**Product:** hand-adjusted beam clamp, 2 tonnes

**Who needs it and why**
- Riggers and maintenance crews who hang a hoist from whatever steel I-beam is overhead.
- They need a hanging point without drilling or welding, on beams of many sizes.

**Load and duty**
- Rated load 2,000 kg, pulling straight down. It is hung only after the clamp is tight.
- Proof load 1.25 times the rating, with no lasting set.
- The pull must stay under the beam's web.

**What it fits**
- Lower flanges 75 to 220 mm wide, rolled up to 4 mm over width, and up to 20 mm thick.
- At least 15 mm of hold over each flange edge.
- A 2 tonne hoist hook: its mouth passes a 24 mm bar, and its bow is 20 mm wide and 30 mm thick.

**Handling**
- One person, no tools, no loose pieces.
- If it is adjusted by turning: at most 40 turns from the narrowest flange to wide open.
- A 200 N hand force presses it on the flange with at least 2 kN, so it stays put before loading.
- The setting holds when the hand lets go.
- Mass 6 kg at most, as it is lifted overhead.
- Nothing further than 260 mm from the web's centre line, because pipes and ducts run alongside.

**Environment and marking**
- Building sites and workshops, rain included.
- Permanent marking of the load and flange limits.

**Business**
- 3,000 a year.
- Cost to make: 45 dollars at most.

## Design

### What 2 tonnes does at the widest flange
The load is 2,000 × 9.81 = 19.6 kN, or 24.5 kN at proof. Each side of the flange carries 9.8 kN. The widest flange gives the longest lever: its edges are 110 mm from the load line. The clamp must also open past 224 mm to get over a flange rolled wide.

### Getting from the flange's edges to one hook

| Question | Option | Outcome |
|---|---|---|
| Layout | Two jaws sliding on a crossbar | The bar carries 9.8 kN × 110 mm = 1,078 Nm. At 200 MPa that needs a 38 mm round, about 2.7 kg for 300 mm, and a bent, rusty bar jams the jaws. Rejected |
| | Two jaws hinged on a load pin | The load draws them shut like tongs. **Chosen** |
| Jaw | One thick plate each | With the hook between them, the two plates press on the flange's edges out of line and twist the clamp. Rejected |
| | Two plates each, one jaw inside the other | Symmetrical about the hook. **Chosen** |
| Adjustment | One thread, 2 mm pitch | The nuts part by 120 mm from a 75 mm flange to wide open: 60 turns. Rejected |
| | Left- and right-hand threads | 4 mm a turn: 30 turns. **Chosen** |

The outer plates measure 74 mm overall. The inner jaw runs between them with 1 mm of play on each side.

### Where the screw crosses the jaws
The nuts swivel in the plates, 110 mm along the jaw from the load pin. Nearer the pin, the spindle would be in the hook's way. On the widest flange the jaws stand at about 50°, which leaves 110 cos 50° − 11.5 sin 50° − 8 − 12.5 = 41 mm between spindle and pin. With the nuts at 85 mm it would be 25 mm, and the hook's bow needs 30.

The spindle is M16 × 2. Its lead angle is atan(2 / (π × 14.7)) = 2.5°, well under the friction angle, so the setting needs no lock. If the flange's edges take none of the closing force, the spindle is pushed with 9.8 × (110 − 118 tan 14°) / 62 = 12.7 kN. At its 5 mm middle hole that is 12,700 / 122 mm² = 104 MPa, against 500 MPa yield for cold-drawn C45.

The handle's sleeve stops the left-hand nut at full opening. An 8.5 mm deep spot face lets the nut travel to 101.5 mm from the middle, where the hook tips are 228 mm apart. A fully round nut would stop at 93 mm, with the tips only about 190 mm apart.

### A throat for every width
The jaws swing, so the seat can lie level on only one flange width. That is about 175 mm, near the middle of the range's upper half. Narrower flanges meet the hook tips, and wider ones meet the seat near its corner. A 5 mm liner between each pair of plates spreads this contact across the jaw.

A flange over 20 mm thick may look held when it isn't: 206 × 25 mm leaves an estimated 2 mm of hold. Each hook therefore has a line struck into its plates, 16 mm from the tip, that the flange's edge must pass. On the widest flange the seat stands about 15° off level, so the line means 16 × cos 15° = 15.5 mm of hold. At 20 mm thickness even that flange passes it.

The plates are 6 mm S355. Each has about 13,700 mm² of face, so the four weigh about 2.6 kg. At 8 mm they would add 0.86 kg and break the 6 kg limit.

### A pin that is hard where it bends and soft where it is headed
Each plate pulls up with 4.9 kN, at 27 and 34 mm from the middle. The moment is 4.9 × (27 + 34) = 299 Nm, and on the 22 mm waist (W = 1,045 mm³) it gives 286 MPa, or 357 MPa at proof. The nuts' sideways push adds less than 2%. Annealed 23MnB4 yields at 300 MPa. Left soft, even a 24 mm pin, the thickest that the hook's mouth takes, would bend right through at 300 × 24³ / 6 = 691 Nm, only 2.3 times the rating.

The pin is therefore induction hardened 3 mm deep over its middle 68 mm. The core under the skin sees 357 × 16 / 22 = 260 MPa at proof. With a skin that yields at 1,050 MPa, the whole waist holds (1,050 × (22³ − 16³) + 300 × 16³) / 6 = 1,351 Nm. The tails stay soft, so they can be headed cold over washers after the jaws are painted. The pin's own shoulders take the heading force, and the plates stay free to swing.

### A handle that swings clear of the jaws
Fully open, the jaws' backs reach 191 mm from the centre line. The tommy bar turns at 221 mm. As it rolls in the sleeve, its cranked end reaches up to 21 mm to either side, and still clears the jaws by 221 − 21 − 191 = 9 mm. Slid out, the bar gives the hand about 100 mm of lever: 200 N makes 20 Nm.

### Pieces and processes at 3,000 a year
The cost aim settles the plates: one outline serves all four, so one die makes 12,000 a year.

| Piece | Material | Process and what it asks |
|---|---|---|
| Side plates, 4 | S355, 6 mm | Pierced and blanked; webs no thinner than the plate. The hold mark is struck on both faces, so one die still serves all four. One is drilled for the rating plate |
| Liners, 2 | S355, 5 mm | Laser cut, bent, welded in; inside radius 8 mm or more |
| Stays, 2 | S235 | Turned, headed cold; square shoulders |
| Load pin | 23MnB4 | Turned, hardened in the middle, headed cold |
| Trunnion nuts, 2 | C45 | Turned, cross-drilled, tapped; countersunk where the spindle starts |
| Spindle | C45 | Turned, threaded, cross-drilled, blackened; plain middle for thread run-out |
| Sleeve | S235 | Turned, drilled; flat socket floor |
| Sleeve pin | 23MnB4 | Wire, one end pinched, the other peened |
| Tommy bar | C45 | Rod, cranked; ends peened |
| Collars, 2 | S235 | Turned, reamed, pressed on |
| Rating plate | Aluminium, 0.5 mm | Cut from sheet, lettering stamped in |

Bought parts are two ISO 7089 M16 washers and four 2.5 × 5 mm grooved pins for the rating plate.

### The nuts go in before the jaws close
1. Lay down one plate of a jaw. Add its stay, nut and liner, then the second plate. The nut's shoulders trap it, so it can't be added later.
2. Head the stay, weld the liner and paint the jaw. Faces that later overlap are then painted too.
3. Start the spindle in both nuts and wind the jaws together.
4. Push the load pin through all four plates, add the washers and head the pin.
5. Pass the tommy bar through the sleeve and fix its collars. Seat the sleeve on the spindle, then drive and peen its pin.
6. Proof load, then rivet on the rating plate.

### Check against the brief

| Target | Verdict |
|---|---|
| 2,000 kg; no set at 1.25 times | Missed at the contact edges: on flanges under 175 mm they flatten by an estimated 0.2 mm at first use. Before release, the hook tips must get a broader rounding than the plates' 3 mm, with no square edge on the liners, and pass the proof load; this may cost some hold. The plate at the pin hole is estimated to peak at 277 MPa, so 346 at proof against 355, but strip 0.3 mm under its nominal 6 mm makes it 346 × 6 / 5.7 = 364: a miss. The eye must grow, or the plates need a steel of higher yield. The rest is to be tested |
| Pull under the web | Met: equal jaws close on both edges |
| Flanges 75 to 220 mm, 4 mm over | Met: throats shut to 63 mm, tips open to 228 mm |
| 15 mm of hold | Met as drawn: about 17 mm on the widest flange at 20 mm thickness. To be checked again once the hook tips are rounded more broadly |
| Hoist hook | Met: 40 mm or more above the pin; the waist is 23.3 mm or less over the hook's width |
| One person, no tools or loose pieces | Met: one person lifts 5.4 kg and winds the tommy bar, which its collars keep in the sleeve; all else is captive too |
| 40 turns | Met: 30 |
| 2 kN from 200 N | To be tested. 10 Nm a thread at friction 0.15 gives 6.2 kN in the spindle, and over 3 kN at the widest flange |
| Setting holds | Met: 2.5° lead angle, against a friction angle of atan 0.15 = 8.5° |
| 6 kg | Met: 5.4 kg |
| 260 mm | Met: 242 mm, with the tommy bar's crank rolled outward |
| Rain | To be tested. Jaws are painted; the spindle is only blackened and oiled |
| Marking | Met: the riveted rating plate is stamped with the load of 2,000 kg, flanges 75 to 220 mm wide and at most 20 mm thick, and the rule that both flange edges must pass the hooks' marks |
| 45 dollars | Not costed. The shared die, plain steels and cold heading serve it, but all pieces and assembly must be priced at 3,000 a year before release |

**Trade-offs accepted**
- Within the pin, the core yields first, at 300 / 208 = 1.44 times the rating. The hard skin contains it.
- The spindle needs five set-ups, because each thread is cut against the tailstock.
- The sleeve pin may be a slip fit in the stub at the end of its tolerance. Its two formed ends still hold it.

**Open points**
- Whether the plates get a larger eye or a steel of higher yield has to be settled, and mass and cost checked with it.
- The model's plates are rounded by only 3 mm at the hook tips, and the liners there still end in a square edge. How broad their rounding must be to pass the proof load, how much of that load the liners take, and how much hold it costs have to be worked out. The hold marks must then move with the tips.

design.py (build123d, millimetres) builds the pieces and their assembly, and ends with product, the parts list, where each made piece names the folder of its shop programs. Its other words: bodies: what moves as one, the first standing still; joins: how the copies of a body hold; joints: a tree, each at 0 in the pose drawn; holds_by: the pair that keeps a setting, or hand, or load; stops: copies that meet at the end of a range; loops: pins that close a linkage; order: each copy with the way it comes from, and how far; show: about six seconds of the product at work; stands: false if it is held, hung or bolted down; mounted: what a wall, door or bench holds; carries: the load of its use; yearly: how many are made in a year; spec: the ratings, loads, sizes and flows of such a product; lead: screwed in along its way.

FILE: design.py
"""Screw-adjusted beam clamp, 2 tonnes, for flanges 75 to 220 mm wide and up to 20 mm thick."""

from math import asin, degrees, radians, tan

from build123d import *


# Side plate: the load pin is the origin, and x runs along the straight inner edge
PLATE_T = 6  # hot-rolled strip to EN 10051, within 0.3
EYE_R = 23
BACK_AT, BACK_R = Vector(153, -1), 58
NOSE_ANGLE, NOSE_R = -29, 33
CORNER_R = 3
PIN_HOLE = 25.4
NUT_AT, NUT_HOLE = Vector(110, 11.5), 29
STAY_AT, STAY_HOLE = Vector(195, 19), 10

# Throat: a heel that guides the flange in, a floor that meets its edge, a seat that hangs on it
THROAT_AT = Vector(145, -1.5)
HEEL_ANGLE, HEEL_L, HEEL_R = 222, 37.5, 14
FLOOR_ANGLE, FLOOR_L = -22, 24
SEAT_ANGLE, SEAT_L = 234, 28.5  # the liner runs out onto the hooks' tips, and bears with them across the jaw
SEAT_R = 8  # the tightest bend that the liner's strip takes
LINER_T = 5  # cold-forming strip S355MC, welded between the two plates of a jaw
LINER_PLAY = 0.15  # at each edge, closed by the weld
MARK_BACK, MARK_W, MARK_L, MARK_DEPTH = 16, 1, 15, 0.5  # from the seat's tip; a flange's edge past this line has 15 of hold

# Jaws
DEPTH = 74
JAW_PLAY = 1
OUTER_GAP = DEPTH - 2 * PLATE_T
INNER_GAP = OUTER_GAP - 2 * (PLATE_T + JAW_PLAY)
OUTER_PLATE, INNER_PLATE = (OUTER_GAP + PLATE_T) / 2, (INNER_GAP + PLATE_T) / 2
END_PLAY = 0.5  # at each shoulder of the nuts and the load pin
STAY_D = 16
STAY_HEAD_D, STAY_HEAD_H = 18, 5

# Load pin; it slides through both finished jaws, and its waist takes the hook of a 2 tonne hoist
PIN_D, WAIST_D, WAIST_L = 25, 22, 30
LEAD_IN = 1  # on the pin's shoulders, and on all tails before they are headed
PIN_SKIN, PIN_SKIN_L = 3, 2 * OUTER_PLATE  # hardened out to the middle of each outer plate; the tails stay soft
PIN_HEAD_D, PIN_HEAD_H = 23, 7
WASHER_BORE, WASHER_D, WASHER_T = 17, 30, 3  # ISO 7089 M16
WASHER_SEAT = DEPTH / 2 + END_PLAY

# Trunnion nuts and spindle; lengths count from the spindle's middle
THREAD_D, PITCH = 16, 2  # ISO M16 x 2, left-hand toward the handle, right-hand away from it
THREAD_ANGLE, THREAD_DEPTH, THREAD_ROOT, THREAD_LEAD_IN = 60, 1.25, 0.35, 1.5
NUT_D, NUT_SINK = 40, 19.5  # the spindle starts in the countersink
NUT_FLAT, NUT_FLAT_D = 11.5, 26  # a spot face on the left-hand nut stops the sleeve
NUT_JOURNAL = NUT_HOLE - 0.5
PLAIN_L, MIDDLE_HOLE = 28, 5
FAR_END, SHOULDER = 102, 112
STUB_D, STUB_L = 11.9, 30
EDGE = 0.5

# Handle; heights count from the sleeve's mouth
SLEEVE_D, SLEEVE_L, SLEEVE_EDGE = 25, 120, 1.5
SOCKET_D, SOCKET_L = 12, 29  # the stub seats on its flat floor, which lines up the cross holes
SLEEVE_AT = SHOULDER + STUB_L - SOCKET_L
CROSS_AT, CROSS_D = 16, 5  # the sleeve pin runs right through sleeve and stub
CROSS_HOLE, STUB_HOLE = 5.1, 4.97  # it passes the sleeve, and is tight in the stub
TAB_SIZE, TAB_L, TAB_NECK = (9.8, 2), 1.5, 6  # its head is pinched flat
CROSS_FLARE = 1  # its far end is peened into a countersink
BAR_AT, BAR_HOLE = 108, 10.5
BAR_D, BAR_LONG, BAR_SHORT = 10, 92, 23  # from each collar to the crank
CRANK_ANGLE, CRANK_R = 25, 30
COLLAR_D, COLLAR_L, COLLAR_EDGE = 18, 8, 1
COLLAR_BORE, BAR_FLARE = 9.97, 1.2  # reamed, and pressed on the plain rod
PUNCH_D = 6

# Rating plate
LABEL_AT, LABEL_SIZE, LABEL_T, LABEL_R = Vector(56.5, 5), (72, 36), 0.5, 2
RIVET_PITCH, LABEL_HOLE = (66, 30), 3
RIVET_D, RIVET_L, RIVET_HEAD_D, RIVET_HEAD_H = 2.5, 5, 4.6, 1.6  # ISO 8746 2.5x5
RIVET_RIDGES = 2.6  # the three ridges that grip the hole, drawn as a round shank

# Setting; a jaw's angle is that of its inner edge to the centre line
JAW_ANGLE, HANDLE_ANGLE = 27, 21
JAW_SHUT = 13.7  # the wide liner meets the inner hooks, with 63 between the throats
JAW_OPEN = 60.65  # the left-hand nut meets the sleeve, with 228 between the tips: room for a 220 flange rolled 4 over
BAR_SLIDE = 65  # the crank meets the sleeve

UP = (Align.CENTER, Align.CENTER, Align.MIN)
DOWN = (Align.CENTER, Align.CENTER, Align.MAX)


def polar(length, angle):
    return Vector(length, 0).rotate(Axis.Z, angle)


def throat_line(overrun=0):
    """Heel, floor and seat, with the legs run on by overrun."""
    corner = THROAT_AT + polar(FLOOR_L, FLOOR_ANGLE)
    heel = THROAT_AT + polar(HEEL_L + overrun, HEEL_ANGLE)
    tip = corner + polar(SEAT_L + overrun, SEAT_ANGLE)
    with BuildLine() as line:
        FilletPolyline(heel, THROAT_AT, corner, tip, radius=(HEEL_R, SEAT_R))
    return line.wire()


def dome(d, h):
    """A round rivet head that stands on z = 0."""
    r = (d * d / 4 + h * h) / (2 * h)
    with BuildPart() as head:
        with BuildSketch(Plane.XZ):
            with BuildLine():
                RadiusArc((0, h), (d / 2, 0), r)
                Polyline((d / 2, 0), (0, 0), (0, h))
            make_face()
        revolve()
    return head.part


def both_ends(z):
    """Two places on the z axis, each facing outward."""
    return Locations(Pos(Z=z), Pos(Z=-z) * Rot(X=180))


def make_side_plate():
    flank = 90 + degrees(asin(BACK_AT.Y / BACK_AT.length) + asin((BACK_R - EYE_R) / BACK_AT.length))
    nose_at = BACK_AT + polar(BACK_R - NOSE_R, NOSE_ANGLE)
    with BuildPart() as plate:
        with BuildSketch() as outline:
            with BuildLine():
                eye = CenterArc((0, 0), EYE_R, flank, 270 - flank)
                back = CenterArc(BACK_AT, BACK_R, NOSE_ANGLE, flank - NOSE_ANGLE)
                nose = CenterArc(nose_at, NOSE_R, NOSE_ANGLE, -180 - NOSE_ANGLE)
                Line(eye @ 0, back @ 1)
                Polyline(eye @ 1, ((nose @ 1).X, -EYE_R), nose @ 1)
            make_face()
            with BuildLine():
                throat = throat_line(overrun=10)
                add(throat)
                Line(throat @ 0, throat @ 1)
            make_face(mode=Mode.SUBTRACT)
            fillet([outline.vertices().sort_by_distance(throat @ end)[0] for end in (0, 1)], CORNER_R)
            for at, d in ((0, 0), PIN_HOLE), (NUT_AT, NUT_HOLE), (STAY_AT, STAY_HOLE):
                with Locations(at):
                    Circle(d / 2, mode=Mode.SUBTRACT)
        extrude(amount=PLATE_T / 2, both=True)
        mark = THROAT_AT + polar(FLOOR_L, FLOOR_ANGLE) + polar(SEAT_L - MARK_BACK, SEAT_ANGLE)
        with Locations(*[Pos(mark) * Rot(Z=SEAT_ANGLE) * Pos(Z=z) for z in (-PLATE_T / 2, PLATE_T / 2)]):
            Box(MARK_W, 2 * MARK_L, 2 * MARK_DEPTH, mode=Mode.SUBTRACT)  # half its length lies in the open throat
    return plate.part


def make_front_plate():
    """The side plate that carries the rating plate."""
    with BuildPart() as plate:
        add(make_side_plate())
        with Locations(LABEL_AT), GridLocations(*RIVET_PITCH, 2, 2):
            Hole(RIVET_D / 2)
    return plate.part


def make_liner(gap):
    with BuildPart() as liner:
        with BuildSketch():
            with BuildLine():
                add(throat_line())
                offset(amount=LINER_T, side=Side.LEFT)
            make_face()
        extrude(amount=gap / 2 - LINER_PLAY, both=True)
    return liner.part


def make_wide_liner():
    return make_liner(OUTER_GAP)


def make_narrow_liner():
    return make_liner(INNER_GAP)


def make_stay(gap):
    with BuildPart() as stay:
        Cylinder(STAY_D / 2, gap)
        Cylinder(STAY_HOLE / 2, gap + 2 * PLATE_T)
        with both_ends(gap / 2 + PLATE_T):
            add(dome(STAY_HEAD_D, STAY_HEAD_H))
    return stay.part


def make_long_stay():
    return make_stay(OUTER_GAP)


def make_short_stay():
    return make_stay(INNER_GAP)


def make_pin_body():
    """The load pin between its washers, whose seats keep the heads from pinching the jaws."""
    with BuildPart() as pin:
        Cylinder(PIN_D / 2, 2 * WASHER_SEAT)
        chamfer(pin.edges().filter_by(GeomType.CIRCLE), LEAD_IN)
        with BuildSketch(Plane.XZ):
            with BuildLine():
                waist = ThreePointArc((PIN_D / 2, -WAIST_L / 2), (WAIST_D / 2, 0), (PIN_D / 2, WAIST_L / 2))
                Line(waist @ 0, waist @ 1)
            make_face()
        revolve(mode=Mode.SUBTRACT)
    return pin.part


def make_load_pin():
    with BuildPart() as pin:
        add(make_pin_body())
        Cylinder(WASHER_BORE / 2, 2 * (WASHER_SEAT + WASHER_T))
        with both_ends(WASHER_SEAT + WASHER_T):
            add(dome(PIN_HEAD_D, PIN_HEAD_H))
    return pin.part


def make_nut(gap):
    with BuildPart() as nut:
        Cylinder(NUT_D / 2, gap - 2 * END_PLAY)
        Cylinder(NUT_JOURNAL / 2, gap + 2 * PLATE_T)
        rims = nut.edges().filter_by(GeomType.CIRCLE)
        ends = rims.sort_by(Axis.Z)
        chamfer([ends[0], ends[-1], *rims.group_by(Edge.radius)[-1]], EDGE)
        with Locations(Plane.XZ.offset(NUT_D / 2)):
            CounterSinkHole(THREAD_D / 2, NUT_SINK / 2, counter_sink_angle=90)  # tapped M16 to match the spindle's helix, and drawn plain
    return nut.part


def make_left_nut():
    with BuildPart() as nut:
        add(make_nut(OUTER_GAP))
        with Locations(Pos(Y=NUT_FLAT) * Rot(X=-90)):
            Cylinder(NUT_FLAT_D / 2, NUT_D, align=UP, mode=Mode.SUBTRACT)
    return nut.part


def make_right_nut():
    return make_nut(INNER_GAP)


def thread_turn(left):
    """One turn of the spindle's thread groove."""
    root, half = THREAD_D / 2 - THREAD_DEPTH, THREAD_ROOT / 2
    rise = THREAD_DEPTH + 0.1
    flank = half + rise * tan(radians(THREAD_ANGLE / 2))
    with BuildPart() as turn:
        with BuildLine():
            Helix(PITCH, PITCH, root, lefthand=left)
        with BuildSketch(Plane.XZ):
            Polygon((root, -half), (root + rise, -flank), (root + rise, flank), (root, half), align=None)
        sweep(is_frenet=True)
    return turn.part


def make_spindle():
    """A feed screw of two hands; clockwise, seen from the handle, shuts the jaws."""
    with BuildPart() as spindle:
        with Locations((0, 0, -FAR_END)):
            Cylinder(THREAD_D / 2, FAR_END + SHOULDER, align=UP)
        chamfer(spindle.edges().filter_by(GeomType.CIRCLE), THREAD_LEAD_IN)
        with Locations((0, 0, SHOULDER)):
            Cylinder(STUB_D / 2, STUB_L, align=UP)
        chamfer(spindle.edges().sort_by(Axis.Z)[-1], EDGE)
        with Locations(*[(0, 0, z) for z in range(PLAIN_L // 2, SHOULDER + 1, PITCH)]):
            add(thread_turn(left=True), mode=Mode.SUBTRACT)
        with Locations(*[(0, 0, z) for z in range(-FAR_END - PITCH, -PLAIN_L // 2, PITCH)]):
            add(thread_turn(left=False), mode=Mode.SUBTRACT)
        for z, d in (0, MIDDLE_HOLE), (SLEEVE_AT + CROSS_AT, STUB_HOLE):
            with Locations(Pos(Z=z) * Rot(Y=90)):
                Hole(d / 2)
    return spindle.part


def make_sleeve():
    with BuildPart() as sleeve:
        Cylinder(SLEEVE_D / 2, SLEEVE_L, align=UP)
        chamfer(sleeve.edges().sort_by(Axis.Z)[0], EDGE)
        fillet(sleeve.edges().sort_by(Axis.Z)[-1], SLEEVE_EDGE)
        Cylinder(SOCKET_D / 2, SOCKET_L, align=UP, mode=Mode.SUBTRACT)
        with Locations(Pos(Z=BAR_AT) * Rot(Y=90)):
            Hole(BAR_HOLE / 2)
        with Locations(Pos(SLEEVE_D / 2, 0, CROSS_AT) * Rot(Y=90)):
            CounterSinkHole(CROSS_HOLE / 2, CROSS_D / 2 + CROSS_FLARE, counter_sink_angle=90)
    return sleeve.part


def make_cross_blank(length):
    """The sleeve pin before it is peened; z = 0 is where it enters the sleeve."""
    with BuildPart() as pin:
        with BuildSketch():
            Circle(CROSS_D / 2)
        with BuildSketch(Plane.XY.offset(-TAB_NECK)):
            Rectangle(*TAB_SIZE)
        loft()
        extrude(pin.faces().sort_by(Axis.Z)[0], TAB_L)
        Cylinder(CROSS_D / 2, length, align=UP)
    return pin.part


def make_sleeve_pin():
    with BuildPart() as pin:
        add(make_cross_blank(SLEEVE_D))
        with Locations((0, 0, SLEEVE_D)):
            Cone(CROSS_D / 2, CROSS_D / 2 + CROSS_FLARE, CROSS_FLARE, align=DOWN)
    return pin.part


# Where the collars begin on the tommy bar, each facing outward
BAR_CRANK = Vector(BAR_LONG, 0)
BAR_TIP = BAR_CRANK + polar(BAR_SHORT, -CRANK_ANGLE)
BAR_ENDS = Rot(Y=-90), Pos(BAR_TIP) * Rot(Z=-CRANK_ANGLE) * Rot(Y=90)


def make_bar_blank():
    """The tommy bar before its ends are peened."""
    with BuildPart() as bar:
        with BuildLine():
            FilletPolyline((0, 0), BAR_CRANK, BAR_TIP, radius=CRANK_R)
        with BuildSketch(Plane.YZ):
            Circle(BAR_D / 2)
        sweep()
        with Locations(*BAR_ENDS):
            Cylinder(BAR_D / 2, COLLAR_L, align=UP)
    return bar.part


def make_tommy_bar():
    with BuildPart() as bar:
        add(make_bar_blank())
        with Locations(*BAR_ENDS), Locations((0, 0, COLLAR_L)):  # a punch spreads each end into its collar
            Cone(BAR_D / 2, BAR_D / 2 + BAR_FLARE, BAR_FLARE, align=DOWN)
            Cone(0, PUNCH_D / 2, PUNCH_D / 2, align=DOWN, mode=Mode.SUBTRACT)
    return bar.part


def make_collar():
    with BuildPart() as collar:
        Cylinder(COLLAR_D / 2, COLLAR_L, align=UP)
        chamfer(collar.edges().filter_by(GeomType.CIRCLE), COLLAR_EDGE)
        with Locations((0, 0, COLLAR_L)):
            CounterSinkHole(COLLAR_BORE / 2, BAR_D / 2 + BAR_FLARE, counter_sink_angle=90)
    return collar.part


def make_rating_plate():
    with BuildPart() as label:
        with BuildSketch():
            RectangleRounded(*LABEL_SIZE, LABEL_R)
            with GridLocations(*RIVET_PITCH, 2, 2):
                Circle(LABEL_HOLE / 2, mode=Mode.SUBTRACT)
        extrude(amount=LABEL_T)
    return label.part


def make_washer():
    with BuildPart() as washer:
        Cylinder(WASHER_D / 2, WASHER_T, align=UP)
        Hole(WASHER_BORE / 2)
    return washer.part


def make_drive_rivet():
    with BuildPart() as rivet:
        add(dome(RIVET_HEAD_D, RIVET_HEAD_H))
        Cylinder(RIVET_RIDGES / 2, RIVET_L, align=DOWN)
    return rivet.part


def nut_height(jaw_angle):
    """A nut's distance from the centre line."""
    return NUT_AT.rotate(Axis.Z, jaw_angle).Y


PIVOT = Pos(Z=BACK_AT.rotate(Axis.Z, JAW_ANGLE).Y + BACK_R)
OUTER_JAW = PIVOT * Rot(X=90) * Rot(Z=JAW_ANGLE)
INNER_JAW = PIVOT * Rot(X=-90) * Rot(Z=JAW_ANGLE)
LEFT_NUT_AT = (OUTER_JAW * Pos(NUT_AT)).position
RIGHT_NUT_AT = (INNER_JAW * Pos(NUT_AT)).position
SPINDLE = Pos((LEFT_NUT_AT + RIGHT_NUT_AT) / 2) * Rot(Z=HANDLE_ANGLE)
SLEEVE = SPINDLE * Pos(Z=SLEEVE_AT)
BAR = SLEEVE * Pos(-SLEEVE_D / 2, 0, BAR_AT)
LABEL = OUTER_JAW * Pos(LABEL_AT) * Pos(Z=DEPTH / 2)

if __name__ == "__main__":
    plate, washer, collar, rivet = make_side_plate(), make_washer(), make_collar(), make_drive_rivet()
    assembly = Compound(children=[
        OUTER_JAW * Pos(Z=OUTER_PLATE) * make_front_plate(),  # Front plate-1
        OUTER_JAW * Pos(Z=-OUTER_PLATE) * plate,  # Side plate-1
        INNER_JAW * Pos(Z=INNER_PLATE) * plate,  # Side plate-2
        INNER_JAW * Pos(Z=-INNER_PLATE) * plate,  # Side plate-3
        OUTER_JAW * make_wide_liner(),  # Wide liner-1
        INNER_JAW * make_narrow_liner(),  # Narrow liner-1
        OUTER_JAW * Pos(STAY_AT) * make_long_stay(),  # Long stay-1
        INNER_JAW * Pos(STAY_AT) * make_short_stay(),  # Short stay-1
        PIVOT * Rot(X=90) * make_load_pin(),  # Load pin-1
        *[PIVOT * Rot(X=side) * Pos(Z=WASHER_SEAT) * washer for side in (90, -90)],  # Washer
        Pos(LEFT_NUT_AT) * Rot(X=90) * make_left_nut(),  # Left-hand nut-1
        Pos(RIGHT_NUT_AT) * Rot(X=-90) * make_right_nut(),  # Right-hand nut-1
        SPINDLE * make_spindle(),  # Spindle-1
        SLEEVE * make_sleeve(),  # Sleeve-1
        SLEEVE * Pos(-SLEEVE_D / 2, 0, CROSS_AT) * Rot(Y=90) * make_sleeve_pin(),  # Sleeve pin-1
        BAR * make_tommy_bar(),  # Tommy bar-1
        *[BAR * end * collar for end in BAR_ENDS],  # Collar
        LABEL * make_rating_plate(),  # Rating plate-1
        *[LABEL * Pos(Z=LABEL_T) * at * rivet for at in GridLocations(*RIVET_PITCH, 2, 2)],  # Drive rivet
    ])

PAINT, BLACK = "#625551 paint", "blackened steel"
RATING = 19600  # N; it draws the jaws shut like tongs, against the flange's edges or, with 13 kN at most, against the spindle
RIVETS = [f"Drive rivet-{n}" for n in (1, 2, 3, 4)]
JAWS = [("inner jaw", "Side plate-2", "Short stay-1", "Right-hand nut-1", "Side plate-3", "Narrow liner-1"),
        ("outer jaw", "Side plate-1", "Long stay-1", "Left-hand nut-1", "Front plate-1", "Wide liner-1")]
OPEN = round((SLEEVE_AT - NUT_FLAT - nut_height(JAW_ANGLE)) / PITCH * 360)
SHUT = round((nut_height(JAW_SHUT) - nut_height(JAW_ANGLE)) / PITCH * 360)
SWING = [JAW_SHUT - JAW_ANGLE, JAW_OPEN - JAW_ANGLE]
FRONT, REAR, ABOVE = [0, -1, 0], [0, 1, 0], [0, 0, 1]
ALONG_BAR, ALONG_CRANK = polar(1, HANDLE_ANGLE), polar(1, HANDLE_ANGLE - CRANK_ANGLE)


def made(folder, material, finish, **more):
    return {"folder": folder, "material": material, "finish": finish, **more}


def thread(male, d, pitch, start, end, left=False):
    return {"male": male, "d": d, "pitch": pitch, "from": start, "to": end, "left": left}


def nut_thread(top, left=False):
    return [thread(False, THREAD_D, PITCH, [0, -NUT_D / 2, 0], [0, top, 0], left)]


product = {
    "name": "Beam clamp, 2 tonnes",
    "yearly": 3000,
    "pieces": {
        "Front plate": made("front_plate", "structural steel S355", PAINT),
        "Side plate": made("side_plate", "structural steel S355", PAINT),
        "Wide liner": made("wide_liner", "structural steel S355", PAINT),
        "Narrow liner": made("narrow_liner", "structural steel S355", PAINT),
        "Long stay": made("long_stay", "mild steel S235", PAINT, set=True),
        "Short stay": made("short_stay", "mild steel S235", PAINT, set=True),
        "Load pin": made("load_pin", "bolt steel 23MnB4", PAINT, set=True),  # annealed bar, yield 300 MPa at least; its skin is induction hardened to 40 to 44 HRC
        "Left-hand nut": made("left_nut", "steel C45", PAINT, threads=nut_thread(NUT_FLAT, left=True)),  # both from cold-drawn bar, yield 410 MPa at least
        "Right-hand nut": made("right_nut", "steel C45", PAINT, threads=nut_thread(NUT_D / 2)),
        "Spindle": made("spindle", "steel C45", BLACK, threads=[  # cold-drawn bar, yield 500 and strength 710 MPa at least
            thread(True, THREAD_D, PITCH, [0, 0, PLAIN_L / 2], [0, 0, SHOULDER], left=True),
            thread(True, THREAD_D, PITCH, [0, 0, -PLAIN_L / 2], [0, 0, -FAR_END])]),
        "Sleeve": made("sleeve", "mild steel S235", PAINT),
        "Sleeve pin": made("sleeve_pin", "bolt steel 23MnB4", BLACK, set=True),
        "Tommy bar": made("tommy_bar", "steel C45", BLACK, set=True),
        "Collar": made("collar", "mild steel S235", PAINT),
        "Rating plate": made("rating_plate", "aluminium 5052-H32", "aluminium"),  # its stamped lettering is drawn plain
        "Washer": {"bought": "ISO7089 M16", "finish": PAINT},
        "Drive rivet": {"bought": "ISO 8746 round-head grooved pin 2.5 x 5", "material": "steel", "finish": "zinc steel", "grams": 0.3},
    },
    "bodies": {  # in use the spindle's middle stays on the beam's centre line; here the right-hand nut stands still
        "right nut": ["Right-hand nut-1"],
        "spindle": ["Spindle-1", "Sleeve-1", "Sleeve pin-1"],
        "bar": ["Tommy bar-1", "Collar-1", "Collar-2"],
        "left nut": ["Left-hand nut-1"],
        "inner jaw": ["Side plate-2", "Side plate-3", "Narrow liner-1", "Short stay-1"],
        "load pin": ["Load pin-1", "Washer-1", "Washer-2"],
        "outer jaw": ["Front plate-1", "Side plate-1", "Wide liner-1", "Long stay-1", "Rating plate-1", *RIVETS],
    },

    "joins": [  # the stays and the load pin are headed cold, by orbital riveting
        *[["Long stay-1", p, "stake"] for p in ("Front plate-1", "Side plate-1")],
        *[["Short stay-1", p, "stake"] for p in ("Side plate-2", "Side plate-3")],
        # 4 mm MIG fillets behind seat and floor, well clear of the nut, and a tack at the heel's end; not drawn
        *[["Wide liner-1", p, "weld"] for p in ("Front plate-1", "Side plate-1")],
        *[["Narrow liner-1", p, "weld"] for p in ("Side plate-2", "Side plate-3")],
        *[["Load pin-1", w, "stake"] for w in ("Washer-1", "Washer-2")],
        *[["Tommy bar-1", c, how] for c in ("Collar-1", "Collar-2") for how in ("press", "stake")],
        ["Sleeve pin-1", "Spindle-1", "press"], ["Sleeve pin-1", "Sleeve-1", "stake"],
        *[[r, "Front plate-1", "press"] for r in RIVETS],
    ],
    "joints": [
        {"name": "screw", "type": "screw", "on": "right nut", "moves": "spindle", "at": RIGHT_NUT_AT, "axis": ABOVE, "pitch": PITCH, "range": [SHUT, OPEN]},
        {"name": "left thread", "type": "screw", "on": "spindle", "moves": "left nut", "at": LEFT_NUT_AT, "axis": ABOVE, "pitch": -PITCH, "range": [-OPEN, -SHUT]},
        {"name": "inner swivel", "type": "hinge", "on": "right nut", "moves": "inner jaw", "at": RIGHT_NUT_AT, "axis": REAR, "range": SWING},
        # each jaw turns on the load pin, which is free in both; the outer jaw is listed on the inner one
        {"name": "pivot", "type": "hinge", "on": "inner jaw", "moves": "outer jaw", "at": PIVOT.position, "axis": FRONT, "range": [2 * a for a in SWING]},
        {"name": "pin", "type": "hinge", "on": "inner jaw", "moves": "load pin", "at": PIVOT.position, "axis": FRONT},
        {"name": "bar", "type": "turn-slide", "on": "spindle", "moves": "bar", "at": BAR.position, "axis": ALONG_BAR, "range": [-BAR_SLIDE, 0], "holds_by": "hand"},
    ],
    "loops": [  # the left-hand nut's two journals
        {"between": ["outer jaw", "left nut"], "at": LEFT_NUT_AT + Vector(0, y, 0), "axis": REAR} for y in (-OUTER_PLATE, OUTER_PLATE)],

    "stops": [
        {"joint": "screw", "at": OPEN, "between": ["Left-hand nut-1", "Sleeve-1"]},
        {"joint": "screw", "at": SHUT, "between": ["Wide liner-1", "Side plate-3"]},  # and Side plate-2 alike
        {"joint": "bar.slide", "at": 0, "between": ["Collar-1", "Sleeve-1"]},
        {"joint": "bar.slide", "at": -BAR_SLIDE, "between": ["Tommy bar-1", "Sleeve-1"]},
    ],
    "order": [
        # each jaw is riveted, welded and painted by itself, with its bare nut plugged; a former through both throats sets the liner flush
        *[{"group": name, "steps": [
            {"put": [rear]},
            {"put": [stay, nut, liner], "from": FRONT, "travel": 30},
            {"put": [front], "from": FRONT, "travel": 30}]} for name, rear, stay, nut, front, liner in JAWS],
        {"put": ["@inner jaw"]},
        {"put": ["Spindle-1"], "from": ABOVE, "travel": 66, "lead": PITCH, "at": RIGHT_NUT_AT},
        {"put": ["@outer jaw"], "from": ABOVE, "travel": 110},  # the turning spindle draws both jaws on together
        {"put": ["Load pin-1"], "from": FRONT, "travel": 95},
        {"put": ["Washer-1"], "from": FRONT, "travel": 20},
        {"put": ["Washer-2"], "from": REAR, "travel": 20},
        {"group": "handle", "steps": [
            {"put": ["Tommy bar-1"]},
            {"put": ["Sleeve-1"], "from": -ALONG_BAR, "travel": 40},
            {"put": ["Collar-1"], "from": -ALONG_BAR, "travel": 15},
            {"put": ["Collar-2"], "from": ALONG_CRANK, "travel": 15}]},
        {"put": ["@handle"], "from": ABOVE, "travel": 40},
        {"put": ["Sleeve pin-1"], "from": -ALONG_BAR, "travel": 30},
        {"put": ["Rating plate-1"], "from": FRONT, "travel": 15},
        {"put": RIVETS, "from": FRONT, "travel": 15},
    ],
    "show": [
        {"move": {"bar.slide": -45}, "seconds": 0.4},
        {"move": {"screw": 4320}, "seconds": 2},
        {"move": {"screw": -2880}, "seconds": 3},
        {"move": {"bar.slide": 0}, "seconds": 0.4},
        {"move": {"screw": -3060}, "seconds": 0.6},
    ],
    # the load hangs only once the clamp is tight; the screw is never turned under it
    "carries": [{"on": ["Wide liner-1", "Narrow liner-1"], "newtons": RATING, "way": [1, 0, 0]}],
    "spec": {
        "grams": 5400,
        "work": [{"drive": "screw", "by": "hand", "out": "pivot", "travel": 94, "newtons": 300000}],
        "loads": [{"joint": "screw", "newton_metres": 22}],
    },
    "stands": False,
    "mounted": ["Load pin-1"],  # the hoist's hook holds it against the flange's pull on the seats; nuts and spindle alone then space the jaws
}
